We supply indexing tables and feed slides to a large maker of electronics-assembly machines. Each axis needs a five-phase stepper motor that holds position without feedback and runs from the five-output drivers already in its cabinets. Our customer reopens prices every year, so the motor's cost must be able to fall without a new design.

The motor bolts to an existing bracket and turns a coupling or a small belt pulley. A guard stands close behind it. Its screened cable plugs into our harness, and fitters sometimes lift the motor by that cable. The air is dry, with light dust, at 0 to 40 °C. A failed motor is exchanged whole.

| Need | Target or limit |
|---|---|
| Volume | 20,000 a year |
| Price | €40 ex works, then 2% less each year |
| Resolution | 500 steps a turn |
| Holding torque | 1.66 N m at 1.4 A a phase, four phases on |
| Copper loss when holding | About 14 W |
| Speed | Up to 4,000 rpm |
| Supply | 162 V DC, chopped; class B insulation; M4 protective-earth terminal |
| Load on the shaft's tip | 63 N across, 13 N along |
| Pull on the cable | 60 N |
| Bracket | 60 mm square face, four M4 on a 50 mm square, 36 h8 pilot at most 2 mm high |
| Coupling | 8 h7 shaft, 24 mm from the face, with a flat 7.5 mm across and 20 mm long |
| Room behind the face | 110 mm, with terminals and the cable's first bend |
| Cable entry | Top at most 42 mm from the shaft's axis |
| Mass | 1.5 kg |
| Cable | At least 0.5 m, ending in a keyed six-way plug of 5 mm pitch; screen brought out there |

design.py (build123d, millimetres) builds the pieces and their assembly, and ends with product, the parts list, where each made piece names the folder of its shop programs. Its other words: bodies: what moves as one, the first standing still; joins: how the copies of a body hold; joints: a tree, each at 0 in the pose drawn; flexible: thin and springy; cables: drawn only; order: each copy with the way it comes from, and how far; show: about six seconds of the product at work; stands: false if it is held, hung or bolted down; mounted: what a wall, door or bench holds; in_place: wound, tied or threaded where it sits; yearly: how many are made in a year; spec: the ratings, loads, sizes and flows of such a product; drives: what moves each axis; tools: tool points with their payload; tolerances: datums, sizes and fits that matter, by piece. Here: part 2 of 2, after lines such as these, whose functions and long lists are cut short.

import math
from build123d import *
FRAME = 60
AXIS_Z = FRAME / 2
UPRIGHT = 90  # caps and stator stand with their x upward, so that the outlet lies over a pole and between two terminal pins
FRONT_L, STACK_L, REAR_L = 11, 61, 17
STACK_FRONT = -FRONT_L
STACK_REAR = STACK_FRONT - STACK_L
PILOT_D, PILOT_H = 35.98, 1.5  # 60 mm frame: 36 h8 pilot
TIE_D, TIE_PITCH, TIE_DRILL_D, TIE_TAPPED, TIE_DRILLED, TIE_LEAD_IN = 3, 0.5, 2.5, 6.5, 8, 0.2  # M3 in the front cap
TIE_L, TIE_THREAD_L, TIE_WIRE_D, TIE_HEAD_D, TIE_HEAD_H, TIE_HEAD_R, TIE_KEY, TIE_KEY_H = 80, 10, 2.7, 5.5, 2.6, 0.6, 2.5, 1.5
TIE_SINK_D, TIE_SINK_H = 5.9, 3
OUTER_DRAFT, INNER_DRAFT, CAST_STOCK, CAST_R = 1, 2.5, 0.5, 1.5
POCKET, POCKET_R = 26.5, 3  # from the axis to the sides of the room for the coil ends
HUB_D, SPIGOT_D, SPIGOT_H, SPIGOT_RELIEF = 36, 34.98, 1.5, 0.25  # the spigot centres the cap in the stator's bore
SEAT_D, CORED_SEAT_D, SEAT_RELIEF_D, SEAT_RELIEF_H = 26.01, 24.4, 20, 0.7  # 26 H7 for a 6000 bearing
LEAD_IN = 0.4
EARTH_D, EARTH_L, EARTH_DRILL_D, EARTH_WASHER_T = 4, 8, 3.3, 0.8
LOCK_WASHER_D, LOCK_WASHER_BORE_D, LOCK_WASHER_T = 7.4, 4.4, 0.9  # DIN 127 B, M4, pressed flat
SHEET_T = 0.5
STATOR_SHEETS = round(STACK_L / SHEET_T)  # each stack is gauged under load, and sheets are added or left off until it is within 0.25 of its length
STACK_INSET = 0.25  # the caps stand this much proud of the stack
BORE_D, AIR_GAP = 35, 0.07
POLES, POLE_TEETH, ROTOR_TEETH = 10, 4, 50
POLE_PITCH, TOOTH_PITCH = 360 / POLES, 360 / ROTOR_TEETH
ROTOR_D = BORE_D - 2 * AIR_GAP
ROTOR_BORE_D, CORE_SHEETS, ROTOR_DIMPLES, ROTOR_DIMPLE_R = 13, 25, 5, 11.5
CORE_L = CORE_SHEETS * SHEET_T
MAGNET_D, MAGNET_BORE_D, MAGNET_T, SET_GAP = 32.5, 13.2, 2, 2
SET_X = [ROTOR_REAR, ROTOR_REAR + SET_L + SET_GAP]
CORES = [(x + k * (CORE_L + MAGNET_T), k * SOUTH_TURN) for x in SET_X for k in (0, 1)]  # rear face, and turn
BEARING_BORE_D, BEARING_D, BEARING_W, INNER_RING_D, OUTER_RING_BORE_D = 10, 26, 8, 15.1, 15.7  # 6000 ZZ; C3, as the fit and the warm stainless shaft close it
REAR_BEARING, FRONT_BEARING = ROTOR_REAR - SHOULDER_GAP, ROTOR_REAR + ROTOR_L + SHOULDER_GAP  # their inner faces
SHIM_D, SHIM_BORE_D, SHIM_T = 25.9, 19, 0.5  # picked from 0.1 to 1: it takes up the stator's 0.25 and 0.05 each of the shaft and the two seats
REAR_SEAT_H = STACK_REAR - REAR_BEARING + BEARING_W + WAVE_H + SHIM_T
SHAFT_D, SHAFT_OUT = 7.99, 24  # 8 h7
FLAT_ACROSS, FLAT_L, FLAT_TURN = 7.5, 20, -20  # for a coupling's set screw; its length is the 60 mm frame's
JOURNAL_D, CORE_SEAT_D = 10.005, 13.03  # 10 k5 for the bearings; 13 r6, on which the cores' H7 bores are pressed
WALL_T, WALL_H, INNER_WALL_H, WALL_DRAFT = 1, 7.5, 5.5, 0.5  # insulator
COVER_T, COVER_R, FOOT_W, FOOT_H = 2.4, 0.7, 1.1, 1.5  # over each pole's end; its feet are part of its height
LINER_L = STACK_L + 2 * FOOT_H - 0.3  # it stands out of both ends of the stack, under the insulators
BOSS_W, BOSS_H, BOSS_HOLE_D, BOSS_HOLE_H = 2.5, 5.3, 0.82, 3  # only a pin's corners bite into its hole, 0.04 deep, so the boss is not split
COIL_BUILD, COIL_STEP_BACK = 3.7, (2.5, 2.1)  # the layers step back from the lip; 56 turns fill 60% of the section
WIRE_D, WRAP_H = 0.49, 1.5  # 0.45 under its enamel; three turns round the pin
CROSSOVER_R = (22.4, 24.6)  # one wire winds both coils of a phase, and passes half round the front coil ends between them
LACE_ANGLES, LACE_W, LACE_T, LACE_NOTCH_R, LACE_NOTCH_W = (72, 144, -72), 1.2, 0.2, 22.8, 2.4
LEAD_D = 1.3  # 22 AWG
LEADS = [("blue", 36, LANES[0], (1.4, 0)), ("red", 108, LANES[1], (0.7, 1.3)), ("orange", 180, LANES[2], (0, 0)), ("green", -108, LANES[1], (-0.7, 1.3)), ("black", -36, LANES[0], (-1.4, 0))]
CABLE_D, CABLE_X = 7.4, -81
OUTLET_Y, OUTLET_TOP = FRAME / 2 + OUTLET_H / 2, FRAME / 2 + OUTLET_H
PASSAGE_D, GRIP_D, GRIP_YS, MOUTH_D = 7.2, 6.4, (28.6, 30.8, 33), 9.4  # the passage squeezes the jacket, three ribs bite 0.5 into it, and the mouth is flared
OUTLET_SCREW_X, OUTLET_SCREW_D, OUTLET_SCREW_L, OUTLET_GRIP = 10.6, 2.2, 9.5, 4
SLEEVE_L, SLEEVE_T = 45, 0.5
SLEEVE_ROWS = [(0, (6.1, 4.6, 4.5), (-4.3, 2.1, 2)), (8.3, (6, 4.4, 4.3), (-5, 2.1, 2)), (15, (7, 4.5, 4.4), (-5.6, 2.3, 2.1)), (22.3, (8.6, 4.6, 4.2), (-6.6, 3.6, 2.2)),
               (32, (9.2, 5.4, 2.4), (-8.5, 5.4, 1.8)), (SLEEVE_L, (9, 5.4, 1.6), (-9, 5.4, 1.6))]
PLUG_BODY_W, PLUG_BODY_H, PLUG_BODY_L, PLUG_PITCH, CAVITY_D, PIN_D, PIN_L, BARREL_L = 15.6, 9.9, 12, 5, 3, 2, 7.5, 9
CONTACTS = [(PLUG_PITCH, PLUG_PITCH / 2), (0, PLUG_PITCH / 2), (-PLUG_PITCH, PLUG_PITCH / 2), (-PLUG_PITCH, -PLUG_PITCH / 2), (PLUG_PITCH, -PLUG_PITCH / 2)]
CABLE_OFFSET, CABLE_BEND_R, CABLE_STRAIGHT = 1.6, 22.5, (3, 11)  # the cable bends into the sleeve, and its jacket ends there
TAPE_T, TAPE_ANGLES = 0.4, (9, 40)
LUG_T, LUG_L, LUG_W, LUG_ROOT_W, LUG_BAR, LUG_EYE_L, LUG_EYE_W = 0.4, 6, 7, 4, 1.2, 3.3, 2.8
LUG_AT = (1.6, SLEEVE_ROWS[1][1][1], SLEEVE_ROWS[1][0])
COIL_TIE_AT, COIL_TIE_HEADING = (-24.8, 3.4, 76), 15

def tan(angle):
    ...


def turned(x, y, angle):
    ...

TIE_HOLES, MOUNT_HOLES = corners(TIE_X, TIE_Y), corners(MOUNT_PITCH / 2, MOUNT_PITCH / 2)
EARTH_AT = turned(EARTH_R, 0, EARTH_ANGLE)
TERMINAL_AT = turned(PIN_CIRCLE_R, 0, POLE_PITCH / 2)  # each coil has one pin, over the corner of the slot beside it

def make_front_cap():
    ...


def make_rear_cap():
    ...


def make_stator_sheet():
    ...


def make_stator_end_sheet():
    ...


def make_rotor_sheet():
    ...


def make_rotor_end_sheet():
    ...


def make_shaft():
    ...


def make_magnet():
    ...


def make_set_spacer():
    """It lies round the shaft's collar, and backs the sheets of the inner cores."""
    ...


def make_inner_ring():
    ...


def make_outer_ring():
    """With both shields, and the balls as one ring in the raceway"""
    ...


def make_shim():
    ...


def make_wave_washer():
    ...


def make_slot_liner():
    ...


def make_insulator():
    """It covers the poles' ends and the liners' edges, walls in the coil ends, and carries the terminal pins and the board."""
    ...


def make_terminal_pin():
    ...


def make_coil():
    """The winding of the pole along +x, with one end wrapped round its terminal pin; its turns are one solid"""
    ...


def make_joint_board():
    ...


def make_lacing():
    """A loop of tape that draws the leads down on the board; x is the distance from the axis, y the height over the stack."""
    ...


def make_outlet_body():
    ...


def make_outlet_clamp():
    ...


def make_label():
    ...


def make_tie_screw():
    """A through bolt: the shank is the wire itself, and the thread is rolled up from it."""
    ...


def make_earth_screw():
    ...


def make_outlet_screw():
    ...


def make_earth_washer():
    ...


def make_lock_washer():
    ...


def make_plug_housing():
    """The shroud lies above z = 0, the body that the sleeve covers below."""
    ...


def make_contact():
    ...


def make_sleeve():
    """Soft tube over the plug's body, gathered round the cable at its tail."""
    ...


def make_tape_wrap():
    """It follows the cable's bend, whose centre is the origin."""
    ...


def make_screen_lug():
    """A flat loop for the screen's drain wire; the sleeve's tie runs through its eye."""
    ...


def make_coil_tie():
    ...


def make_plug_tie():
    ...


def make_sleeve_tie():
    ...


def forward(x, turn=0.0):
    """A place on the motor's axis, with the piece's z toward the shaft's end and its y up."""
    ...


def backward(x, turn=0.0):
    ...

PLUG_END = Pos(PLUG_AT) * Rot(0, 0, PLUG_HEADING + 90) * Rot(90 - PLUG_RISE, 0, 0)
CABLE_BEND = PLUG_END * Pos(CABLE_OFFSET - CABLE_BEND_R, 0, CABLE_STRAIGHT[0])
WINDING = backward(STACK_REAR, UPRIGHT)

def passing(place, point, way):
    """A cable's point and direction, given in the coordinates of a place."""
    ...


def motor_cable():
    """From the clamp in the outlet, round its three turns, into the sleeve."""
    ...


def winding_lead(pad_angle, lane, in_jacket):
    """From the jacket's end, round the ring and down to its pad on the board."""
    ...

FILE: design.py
def crossover(pole):
    """The winding wire on its way from the finish of an odd pole's coil to the start of the coil opposite; the varnish holds it on the coil ends."""
    (inner, outer), z = CROSSOVER_R, -STACK_L - COVER_T - COIL_BUILD - WIRE_D / 2
    return [passing(WINDING * Rot(0, 0, pole * POLE_PITCH + a), (inner + (outer - inner) * a / 180, 0, z), (0, 1, 0)) for a in range(0, 181, 18)]


def drain_wire():
    """From under the tape, over the sleeve's tail, to the lug."""
    x, y, z = LUG_AT
    return [passing(CABLE_BEND * Rot(0, 2 * TAPE_ANGLES[0], 0), (CABLE_BEND_R, CABLE_D / 2, 0), (0, 0, 1)),
            passing(PLUG_END, (x + 0.4, y + 0.6, 0.5), (0.1, 0.1, 1)), passing(PLUG_END, (x + 1, y + LUG_T, z - LUG_ROOT_W / 2), (0.1, 0, 1))]


def plug_lead(contact):
    """From the jacket's other end to the barrel of its contact."""
    x, y = contact
    return [passing(PLUG_END, (CABLE_OFFSET + 0.32 * x, 0.45 * y, CABLE_STRAIGHT[1]), (0, 0, 1)),
            *[passing(PLUG_END, (x, y, z), (0, 0, 1)) for z in (SLEEVE_L - PLUG_BODY_L, SLEEVE_L - BARREL_L / 2)]]


if __name__ == "__main__":
    stator_sheet, rotor_sheet, rotor_end_sheet = make_stator_sheet(), make_rotor_sheet(), make_rotor_end_sheet()
    slot_liner, insulator, terminal_pin, coil, lacing, magnet = make_slot_liner(), make_insulator(), make_terminal_pin(), make_coil(), make_lacing(), make_magnet()
    inner_ring, outer_ring, tie_screw, outlet_screw, contact = make_inner_ring(), make_outer_ring(), make_tie_screw(), make_outlet_screw(), make_contact()
    bearings = [forward(FRONT_BEARING), backward(REAR_BEARING)]
    poles = [WINDING * Rot(0, 0, k * POLE_PITCH) for k in range(POLES)]
    earth = backward(STACK_REAR - REAR_L, UPRIGHT) * Pos(EARTH_AT[0], -EARTH_AT[1])
    assembly = Compound(children=[
        backward(STACK_FRONT, UPRIGHT) * make_front_cap(),  # Front cap-1
        forward(STACK_REAR, UPRIGHT) * make_rear_cap(),  # Rear cap-1
        forward(STACK_FRONT - SHEET_T, UPRIGHT) * make_stator_end_sheet(),  # Stator end sheet-1
        *[forward(STACK_FRONT - (n + 1) * SHEET_T, UPRIGHT) * stator_sheet for n in range(1, STATOR_SHEETS)],  # Stator sheet
        *[pole * Pos(0, 0, -(STACK_L + LINER_L) / 2) * slot_liner for pole in poles],  # Slot liner
        *[place * insulator for place in (forward(STACK_FRONT, UPRIGHT), WINDING)],  # Insulator
        *[pole * Pos(*TERMINAL_AT, BOSS_H - BOSS_HOLE_H) * terminal_pin for pole in poles],  # Terminal pin
        *[pole * coil for pole in poles],  # Coil
        WINDING * Pos(0, 0, WALL_H) * make_joint_board(),  # Joint board-1
        *[WINDING * Rot(0, 0, a) * Rot(90, 0, 0) * lacing for a in LACE_ANGLES],  # Lacing
        forward(0, FLAT_TURN) * make_shaft(),  # Shaft-1
        *[forward(x + CORE_L - SHEET_T, turn) * rotor_end_sheet for x, turn in CORES],  # Rotor end sheet
        *[forward(x + CORE_L - (n + 1) * SHEET_T, turn) * rotor_sheet for x, turn in CORES for n in range(1, CORE_SHEETS)],  # Rotor sheet
        *[forward(x + CORE_L) * magnet for x in SET_X],  # Magnet
        forward(SET_X[1] - SET_GAP) * make_set_spacer(),  # Set spacer-1
        *[place * inner_ring for place in bearings],  # Inner ring
        *[place * outer_ring for place in bearings],  # Outer ring
        forward(STACK_REAR - REAR_SEAT_H) * make_shim(),  # Shim-1
        forward(STACK_REAR - REAR_SEAT_H + SHIM_T) * make_wave_washer(),  # Wave washer-1
        *[backward(STACK_REAR - REAR_L + TIE_SINK_H, UPRIGHT) * Pos(x, y) * tie_screw for x, y in TIE_HOLES],  # Tie screw
        earth * make_earth_washer(),  # Earth washer-1
        earth * Pos(0, 0, EARTH_WASHER_T) * make_lock_washer(),  # Lock washer-1
        earth * Pos(0, 0, EARTH_WASHER_T + LOCK_WASHER_T) * make_earth_screw(),  # Earth screw-1
        backward(CABLE_X) * make_outlet_body(),  # Outlet body-1
        forward(CABLE_X) * make_outlet_clamp(),  # Outlet clamp-1
        *[backward(CABLE_X - OUTLET_GRIP) * Pos(side * OUTLET_SCREW_X, OUTLET_Y) * outlet_screw for side in (1, -1)],  # Outlet screw
        Location((STACK_FRONT - STACK_L / 2, FRAME / 2 - STACK_INSET, AXIS_Z), (-90, 0, 0)) * make_label(),  # Label-1
        PLUG_END * Pos(0, 0, SLEEVE_L) * make_plug_housing(),  # Plug housing-1
        *[PLUG_END * Pos(x, y, SLEEVE_L) * contact for x, y in CONTACTS],  # Contact
        PLUG_END * make_sleeve(),  # Sleeve-1
        CABLE_BEND * Rot(0, TAPE_ANGLES[0], 0) * make_tape_wrap(),  # Tape wrap-1
        PLUG_END * Pos(LUG_AT) * Rot(-90, 0, 0) * make_screen_lug(),  # Screen lug-1
        PLUG_END * Pos(0, 0, SLEEVE_ROWS[1][0]) * make_sleeve_tie(),  # Sleeve tie-1
        PLUG_END * Pos(0, 0, SLEEVE_ROWS[3][0]) * make_plug_tie(),  # Plug tie-1
        Pos(COIL_TIE_AT) * Rot(0, 0, COIL_TIE_HEADING) * Rot(90, 0, 0) * make_coil_tie(),  # Coil tie-1
    ])


def copies(name, count, first=1):
    return [f"{name}-{n}" for n in range(first, first + count)]


def put(names, way, travel):
    return {"put": [names] if isinstance(names, str) else names, "from": way, "travel": travel}


def stacking(sheets):
    """The die presses each sheet on to the one before."""
    return [{"put": sheets[:1]}, *[put(sheet, REAR, 2) for sheet in sheets[1:]]]


FRONT, REAR = [1, 0, 0], [-1, 0, 0]
ALONG_PLUG = passing(PLUG_END, (0, 0, 0), (0, 0, 1))[2]
BACK_OF_PLUG = [-v for v in ALONG_PLUG]
STATOR = ["Stator end sheet-1", *copies("Stator sheet", STATOR_SHEETS - 1)]
CORE = [[f"Rotor end sheet-{k + 1}", *copies("Rotor sheet", CORE_SHEETS - 1, 1 + k * (CORE_SHEETS - 1))] for k in range(len(CORES))]
OVER_RELIEF = CORE[1][:2] + CORE[2][-2:]  # beside the collar, these sheets hang on their dimples
COILS, TERMINALS = copies("Coil", POLES), copies("Terminal pin", POLES)
DRIVER_VOLTS = 162
HOLDING_TORQUE = 1.66
TIE = {"material": "pa66", "flexible": True}
BEARING = {"bought": "ball bearing 6000 ZZ C3, 10 x 26 x 8", "material": "steel", "finish": "bright steel"}


def fit(d, z, size, angle=0, **more):
    """A round face on the piece's axis, with its limits."""
    return {"at": [*turned(d / 2, 0, angle), z], "size": size, **more}


# The air gap hangs on these fits: stator's bore, spigot, bearing seat, journal and rotor's teeth.
SPIGOT_FIT = fit(SPIGOT_D, LEAD_IN, [-0.015, 0.005])
SEAT_FIT = fit(SEAT_D, -BEARING_W / 2, [-0.01, 0.011], position=0.022)  # 26 H7, cut in one chucking with the spigot
CAP_DATUMS = [[0, (POCKET + FRAME / 2) / 2 + 1, 0], SPIGOT_FIT["at"]]
STATOR_FITS = {"features": [fit(BORE_D, SHEET_T / 2, "JS6", TOOTH_PITCH / 2)]}
ROTOR_FITS = {"features": [fit(ROTOR_BORE_D, SHEET_T / 2, "H7"), fit(ROTOR_D, SHEET_T / 2, "js6", TOOTH_PITCH / 2)]}

product = {
    "name": "Five-phase hybrid stepper motor, 60 mm frame, 1.66 N m",
    "yearly": 20000,
    "pieces": {
        "Front cap": {"folder": "front_cap", "material": "aluminium A380", "finish": "#46525f paint",
                      "threads": [{"male": False, "d": TIE_D, "pitch": TIE_PITCH, "from": [x, y, 0], "to": [x, y, -TIE_TAPPED]} for x, y in TIE_HOLES]},
        "Rear cap": {"folder": "rear_cap", "material": "aluminium A380", "finish": "#46525f paint"},
        "Stator sheet": {"folder": "stator_sheet", "material": "electrical steel M400-50A", "finish": "#2f3338 paint"},
        "Stator end sheet": {"folder": "stator_end_sheet", "material": "electrical steel M400-50A", "finish": "#2f3338 paint"},
        "Rotor sheet": {"folder": "rotor_sheet", "material": "electrical steel M400-50A", "finish": "#8fa396 paint"},
        "Rotor end sheet": {"folder": "rotor_end_sheet", "material": "electrical steel M400-50A", "finish": "#8fa396 paint"},
        "Shaft": {"folder": "shaft", "material": "stainless steel 303", "finish": "stainless steel"},
        "Tie screw": {"folder": "tie_screw", "material": "bolt steel 23MnB4", "finish": "zinc steel",
                      "threads": [{"male": True, "d": TIE_D, "pitch": TIE_PITCH, "from": [0, 0, -TIE_L], "to": [0, 0, TIE_THREAD_L - TIE_L]}]},
        "Set spacer": {"folder": "set_spacer", "material": "aluminium 5052-H32", "finish": "aluminium"},
        "Insulator": {"folder": "insulator", "material": "PA6-GF30 V0", "finish": "#e6e0d0 plastic"},
        "Joint board": {"folder": "joint_board", "material": "FR4", "finish": "green"},
        "Outlet body": {"folder": "outlet_body", "material": "PBT-GF30 V0", "finish": "#24272b plastic"},
        "Outlet clamp": {"folder": "outlet_clamp", "material": "PBT-GF30 V0", "finish": "#24272b plastic"},
        "Label": {"folder": "label", "material": "PET", "finish": "#c9cbcd plastic"},
        "Screen lug": {"folder": "screen_lug", "material": "brass C260", "finish": "tinned"},
        "Coil": {"bought": "enamelled copper wire 0.45, grade 1, class F, 8.4 m (56 turns, 0.9 ohm, 1.4 A)", "material": "copper", "finish": "copper", "grams": 12.1},
        "Slot liner": {"bought": "slot insulation tape, polyester film 0.25 x 63.7, class B (130 C), 30 long", "material": "polyester film", "finish": "#efeee8 plastic", "grams": 0.67, "flexible": True},
        "Terminal pin": {"bought": "square terminal pin 0.64 x 0.64 x 7.5, pointed, tinned phosphor bronze, 3 A", "material": "phosphor bronze", "finish": "tinned", "grams": 0.026},
        "Magnet": {"bought": "ring magnet 32.5 x 13.2 x 2, magnetised along, neodymium N42SH", "material": "neodymium magnet", "finish": "nickel", "grams": 10.4},
        "Inner ring": {**BEARING, "grams": 5.4},
        "Outer ring": {**BEARING, "grams": 13.6},
        "Wave washer": {"bought": "wave spring washer for bearing 6000, 25.6 x 20.8 x 0.4, 50 N", "material": "spring steel", "finish": "bright steel", "grams": 0.55, "flexible": True},
        "Shim": {"bought": "shim ring 19 x 26 x 0.5, steel, DIN 988", "material": "steel", "finish": "bright steel", "grams": 0.96},
        "Earth screw": {"bought": "ISO7045 M4x8"},
        "Earth washer": {"bought": "ISO7089 M4"},
        "Lock washer": {"bought": "spring lock washer M4, DIN 127 B, 4.4 x 7.4 x 0.9", "material": "zinc steel", "finish": "zinc steel", "grams": 0.186},
        "Outlet screw": {"bought": "TAPPING 2.2x9.5"},
        "Lacing": {"bought": "polyester lacing tape 1.2 x 0.2", "material": "polyester cord", "finish": "#e8dcb0 plastic", "grams": 0.01, "flexible": True},
        "Plug housing": {"bought": "plug housing, 6-way, 5 mm pitch, keyed, nylon, 250 V", "material": "pa66", "finish": "#e9eaea plastic", "grams": 2.4},
        "Contact": {"bought": "crimp pin contact 2 mm, 22 AWG, 9 A", "material": "brass, tinned", "finish": "tinned", "grams": 0.25},
        "Sleeve": {"bought": "soft PVC sleeving 16 x 0.5, 45 long", "material": "soft PVC", "finish": "#2b2e32 plastic", "grams": 1.2, "flexible": True},
        "Tape wrap": {"bought": "PVC insulating tape 12 wide", "material": "soft PVC", "finish": "#33363b plastic", "grams": 0.15, "flexible": True},
        "Sleeve tie": {"bought": "cable tie 2.5 x 100, black nylon, 80 N", "finish": "#24272b plastic", "grams": 0.15, **TIE},
        "Plug tie": {"bought": "cable tie 2.5 x 100, nylon, 80 N", "finish": "#e3e6ea plastic", "grams": 0.3, **TIE},
        "Coil tie": {"bought": "cable tie 2.5 x 100, nylon, 80 N", "finish": "#e3e6ea plastic", "grams": 0.3, **TIE},
    },
    "tolerances": {
        "Front cap": {"datums": CAP_DATUMS, "features": [SPIGOT_FIT, SEAT_FIT, fit(PILOT_D, -FRONT_L - PILOT_H / 2, [-0.019, 0.02], position=0.05)]},  # the pilot is 36 h8
        "Rear cap": {"datums": CAP_DATUMS, "features": [SPIGOT_FIT, SEAT_FIT]},
        "Stator sheet": STATOR_FITS, "Stator end sheet": STATOR_FITS, "Rotor sheet": ROTOR_FITS, "Rotor end sheet": ROTOR_FITS,
        "Shaft": {"features": [*[fit(JOURNAL_D, z, [-0.004, 0.002]) for z in (REAR_BEARING - BEARING_W / 2, FRONT_BEARING + BEARING_W / 2)],  # 10 k5
                               *[fit(CORE_SEAT_D, x + CORE_L, [-0.007, 0.004]) for x in SET_X],  # 13 r6
                               fit(SHAFT_D, PILOT_H, [-0.005, 0.01])]},  # 8 h7
    },
    "bodies": {
        "frame": ["Front cap-1"],
        "rotor": ["Shaft-1", *sum(CORE, []), *copies("Magnet", 2), "Set spacer-1", *copies("Inner ring", 2)],
    },
    "joins": [
        # The die stakes each peg into the next sheet's pit, for handling; in use the tie screws and the shaft hold the sheets
        *[[a, b, "press"] for stack in (STATOR, *CORE) for a, b in zip(stack, stack[1:])],
        *[[sheet, "Shaft-1", "press"] for sheet in sum(CORE, []) if sheet not in OVER_RELIEF],
        *[[name, "Shaft-1", "press"] for name in copies("Inner ring", 2)],
        ["Magnet-1", CORE[0][0], "glue"], ["Magnet-1", CORE[1][-1], "glue"], ["Magnet-2", CORE[2][0], "glue"], ["Magnet-2", CORE[3][-1], "glue"],
        *[[name, end, "linked"] for name in COILS for end in copies("Insulator", 2)],  # wound on them, then varnished fast
        *[[pin, "Insulator-2", "press"] for pin in TERMINALS],
        *[[name, pin, "solder"] for name, pin in zip(COILS, TERMINALS)],
        *[[pin, "Joint board-1", "solder"] for pin in TERMINALS],
        *[[name, "Joint board-1", "linked"] for name in copies("Lacing", len(LACE_ANGLES))],  # knotted round board and leads
        ["Label-1", STATOR[STATOR_SHEETS // 2], "glue"],  # it sticks to every sheet that it covers
        *[[name, "Front cap-1", "glue"] for name in copies("Tie screw", len(TIE_HOLES))],  # thread locker; they are tightened to 0.7 N m
        *[[name, "Plug housing-1", "snap"] for name in copies("Contact", len(CONTACTS))],
        ["Sleeve-1", "Plug housing-1", "press"], ["Sleeve tie-1", "Sleeve-1", "tie"], ["Plug tie-1", "Sleeve-1", "tie"], ["Sleeve tie-1", "Screen lug-1", "tie"],
    ],
    "stands": False, "mounted": ["Front cap-1"],  # in use it is bolted to its machine by the flange
    "joints": [{"name": "shaft", "type": "hinge", "on": "frame", "moves": "rotor", "at": [0, 0, AXIS_Z], "axis": FRONT}],
    # The whole stator drives all four cores, without gearing. The rating is the holding torque at rest with four phases on;
    # torque falls with speed, and little is left at the top speed of 4000 rpm, which needs the 162 V driver
    "drives": [{"joint": "shaft", "by": [STATOR[STATOR_SHEETS // 2], CORE[2][-1]], "rated": HOLDING_TORQUE, "peak": HOLDING_TORQUE, "speed": 24000}],
    "tools": [{"on": "Shaft-1", "at": [SHAFT_OUT, 0, AXIS_Z], "payload_kg": 6.4}],  # it carries nothing; this is the 63 N that a belt may pull across the tip
    # Supply: one rail, from a driver in a cabinet of its own. It chops 24 V DC (162 V on a mains-fed driver) down to 1.4 A a phase.
    # Motor: five phases of 1.8 ohm in a pentagon. A phase is one wire from the pin of an odd pole, through that coil, a crossover and the
    # coil opposite, to that one's pin; all ten are wound the same way round. The board links each phase to the one two poles on, so that
    # neighbours in the ring are 72 electrical degrees apart: with four phases on, two in series each way, a pulse is 0.72 degrees.
    # Each corner has one half bridge of the driver, one 9 A contact in the plug and one 22 AWG core (2.8 A at most; cross-linked, 125 C,
    # 300 V), which is soldered to the joint board. The cable's screen ends on the lug; the frame is earthed at its M4 screw.
    # There is no brake, encoder, sensor or fan. The driver limits the current and has the fuse; the machine's stop button cuts its supply.
    "cables": [
        {"d": CABLE_D, "finish": "#4a4e55 rubber", "through": motor_cable()},
        *[{"d": LEAD_D, "finish": f"{colour} plastic", "through": winding_lead(*way)} for colour, *way in LEADS],
        *[{"d": WIRE_D, "finish": "copper", "through": crossover(pole)} for pole in range(1, POLES, 2)],
        *[{"d": LEAD_D, "finish": f"{lead[0]} plastic", "through": plug_lead(contact)} for lead, contact in zip(LEADS, CONTACTS)],
        {"d": 0.6, "finish": "black plastic", "through": drain_wire()},
    ],
    "order": [
        *stacking(STATOR),  # then the bore is honed, phosphated and oiled against rust, and the outside painted
        put(copies("Slot liner", POLES), REAR, 65),  # the inserter cuts each from the roll, creases it and pushes it in
        {"group": "terminals", "steps": [{"put": ["Insulator-2"]}, put(TERMINALS, REAR, 6)]},
        put("Insulator-1", FRONT, 5), put("@terminals", REAR, 5),
        {"put": COILS, "in_place": "wound"},  # each end is wrapped on its pin above the wall, pushed down on the boss, and soldered with an iron from the bore's side
        {"group": "board", "steps": [{"put": ["Joint board-1"]}, {"put": copies("Lacing", len(LACE_ANGLES)), "in_place": "tied"}]},  # with its leads soldered in
        put("@board", REAR, 10),  # it is soldered to the pins, and then varnished with the winding
        {"group": "outlet", "steps": [{"put": ["Outlet body-1"]}, put("Outlet clamp-1", REAR, 10), put(copies("Outlet screw", 2), REAR, 12)]},  # round the jacket
        put("@outlet", REAR, 20),
        {"group": "rear end", "steps": [{"put": ["Rear cap-1"]}, put("Shim-1", FRONT, 15), put("Wave washer-1", FRONT, 15)]},
        # The cap's drafted top slides under the outlet, which hangs on its leads, and draws it tight into the dovetail; the spigot enters straight
        {"put": ["@rear end"], "path": [[-SPIGOT_H, 0, 0], [-20, 0, -20 * tan(OUTER_DRAFT)]]},
        *[{"group": f"core {k + 1}", "steps": stacking(sheets)} for k, sheets in enumerate(CORE)],
        {"group": "rotor", "steps": [  # the press holds the oiled shaft by its flat and each core by its two holes, and stops at 10 kN; then the teeth are ground and lacquered
            {"put": ["Shaft-1"]}, put("@core 2", REAR, 45), put("Magnet-1", REAR, 30), put("@core 1", REAR, 27),
            put("Set spacer-1", FRONT, 70), put("@core 3", FRONT, 68), put("Magnet-2", FRONT, 55), put("@core 4", FRONT, 52),
            put(["Inner ring-1", "Outer ring-1"], FRONT, 36), put(["Inner ring-2", "Outer ring-2"], REAR, 12)]},
        put("@rotor", FRONT, 80),
        put("Front cap-1", FRONT, 40),
        put(copies("Tie screw", 4), REAR, 85),  # then both magnets are magnetised, the same way round
        put("Earth washer-1", REAR, 5), put("Lock washer-1", REAR, 5), put("Earth screw-1", REAR, 12),
        put("Label-1", [0, 1, 0], 5),
        {"group": "plug", "steps": [{"put": ["Plug housing-1"]}, put(copies("Contact", len(CONTACTS)), BACK_OF_PLUG, 25), put("Sleeve-1", BACK_OF_PLUG, 15),
                                    put("Screen lug-1", [0, 0, 1], 5), {"put": ["Sleeve tie-1"], "in_place": "tied"}]},
        put("@plug", [0, 0, 1], 20),
        {"put": ["Tape wrap-1"], "in_place": "wound"},
        {"put": ["Plug tie-1", "Coil tie-1"], "in_place": "tied"},
    ],
    "show": [{"move": {"shaft": 90}, "seconds": 1}, {"move": {"shaft": 180}, "seconds": 1}, {"move": {"shaft": 900}, "seconds": 2.5, "steady": True}, {"move": {"shaft": 0}, "seconds": 2}],
    # The volts are the mains-fed driver's pulses, of which a phase takes 2.5 V as a mean; the watts are the copper loss at rest.
    "spec": {"grams": 1300, "volts": DRIVER_VOLTS, "watts": 14, "mates": [["Front cap-1", "holes 50"]],
             "loads": [{"on": "Shaft-1", "newtons": 63, "way": [0, 0, -1], "at": [SHAFT_OUT, 0, AXIS_Z]}, {"on": "Shaft-1", "newtons": 13, "way": REAR, "at": [SHAFT_OUT, 0, AXIS_Z]},
                       {"joint": "shaft", "newton_metres": HOLDING_TORQUE}, {"on": "Outlet body-1", "newtons": 60, "way": [0, 0, 1], "at": [CABLE_X, 0, AXIS_Z + GRIP_YS[1]]}]},
}
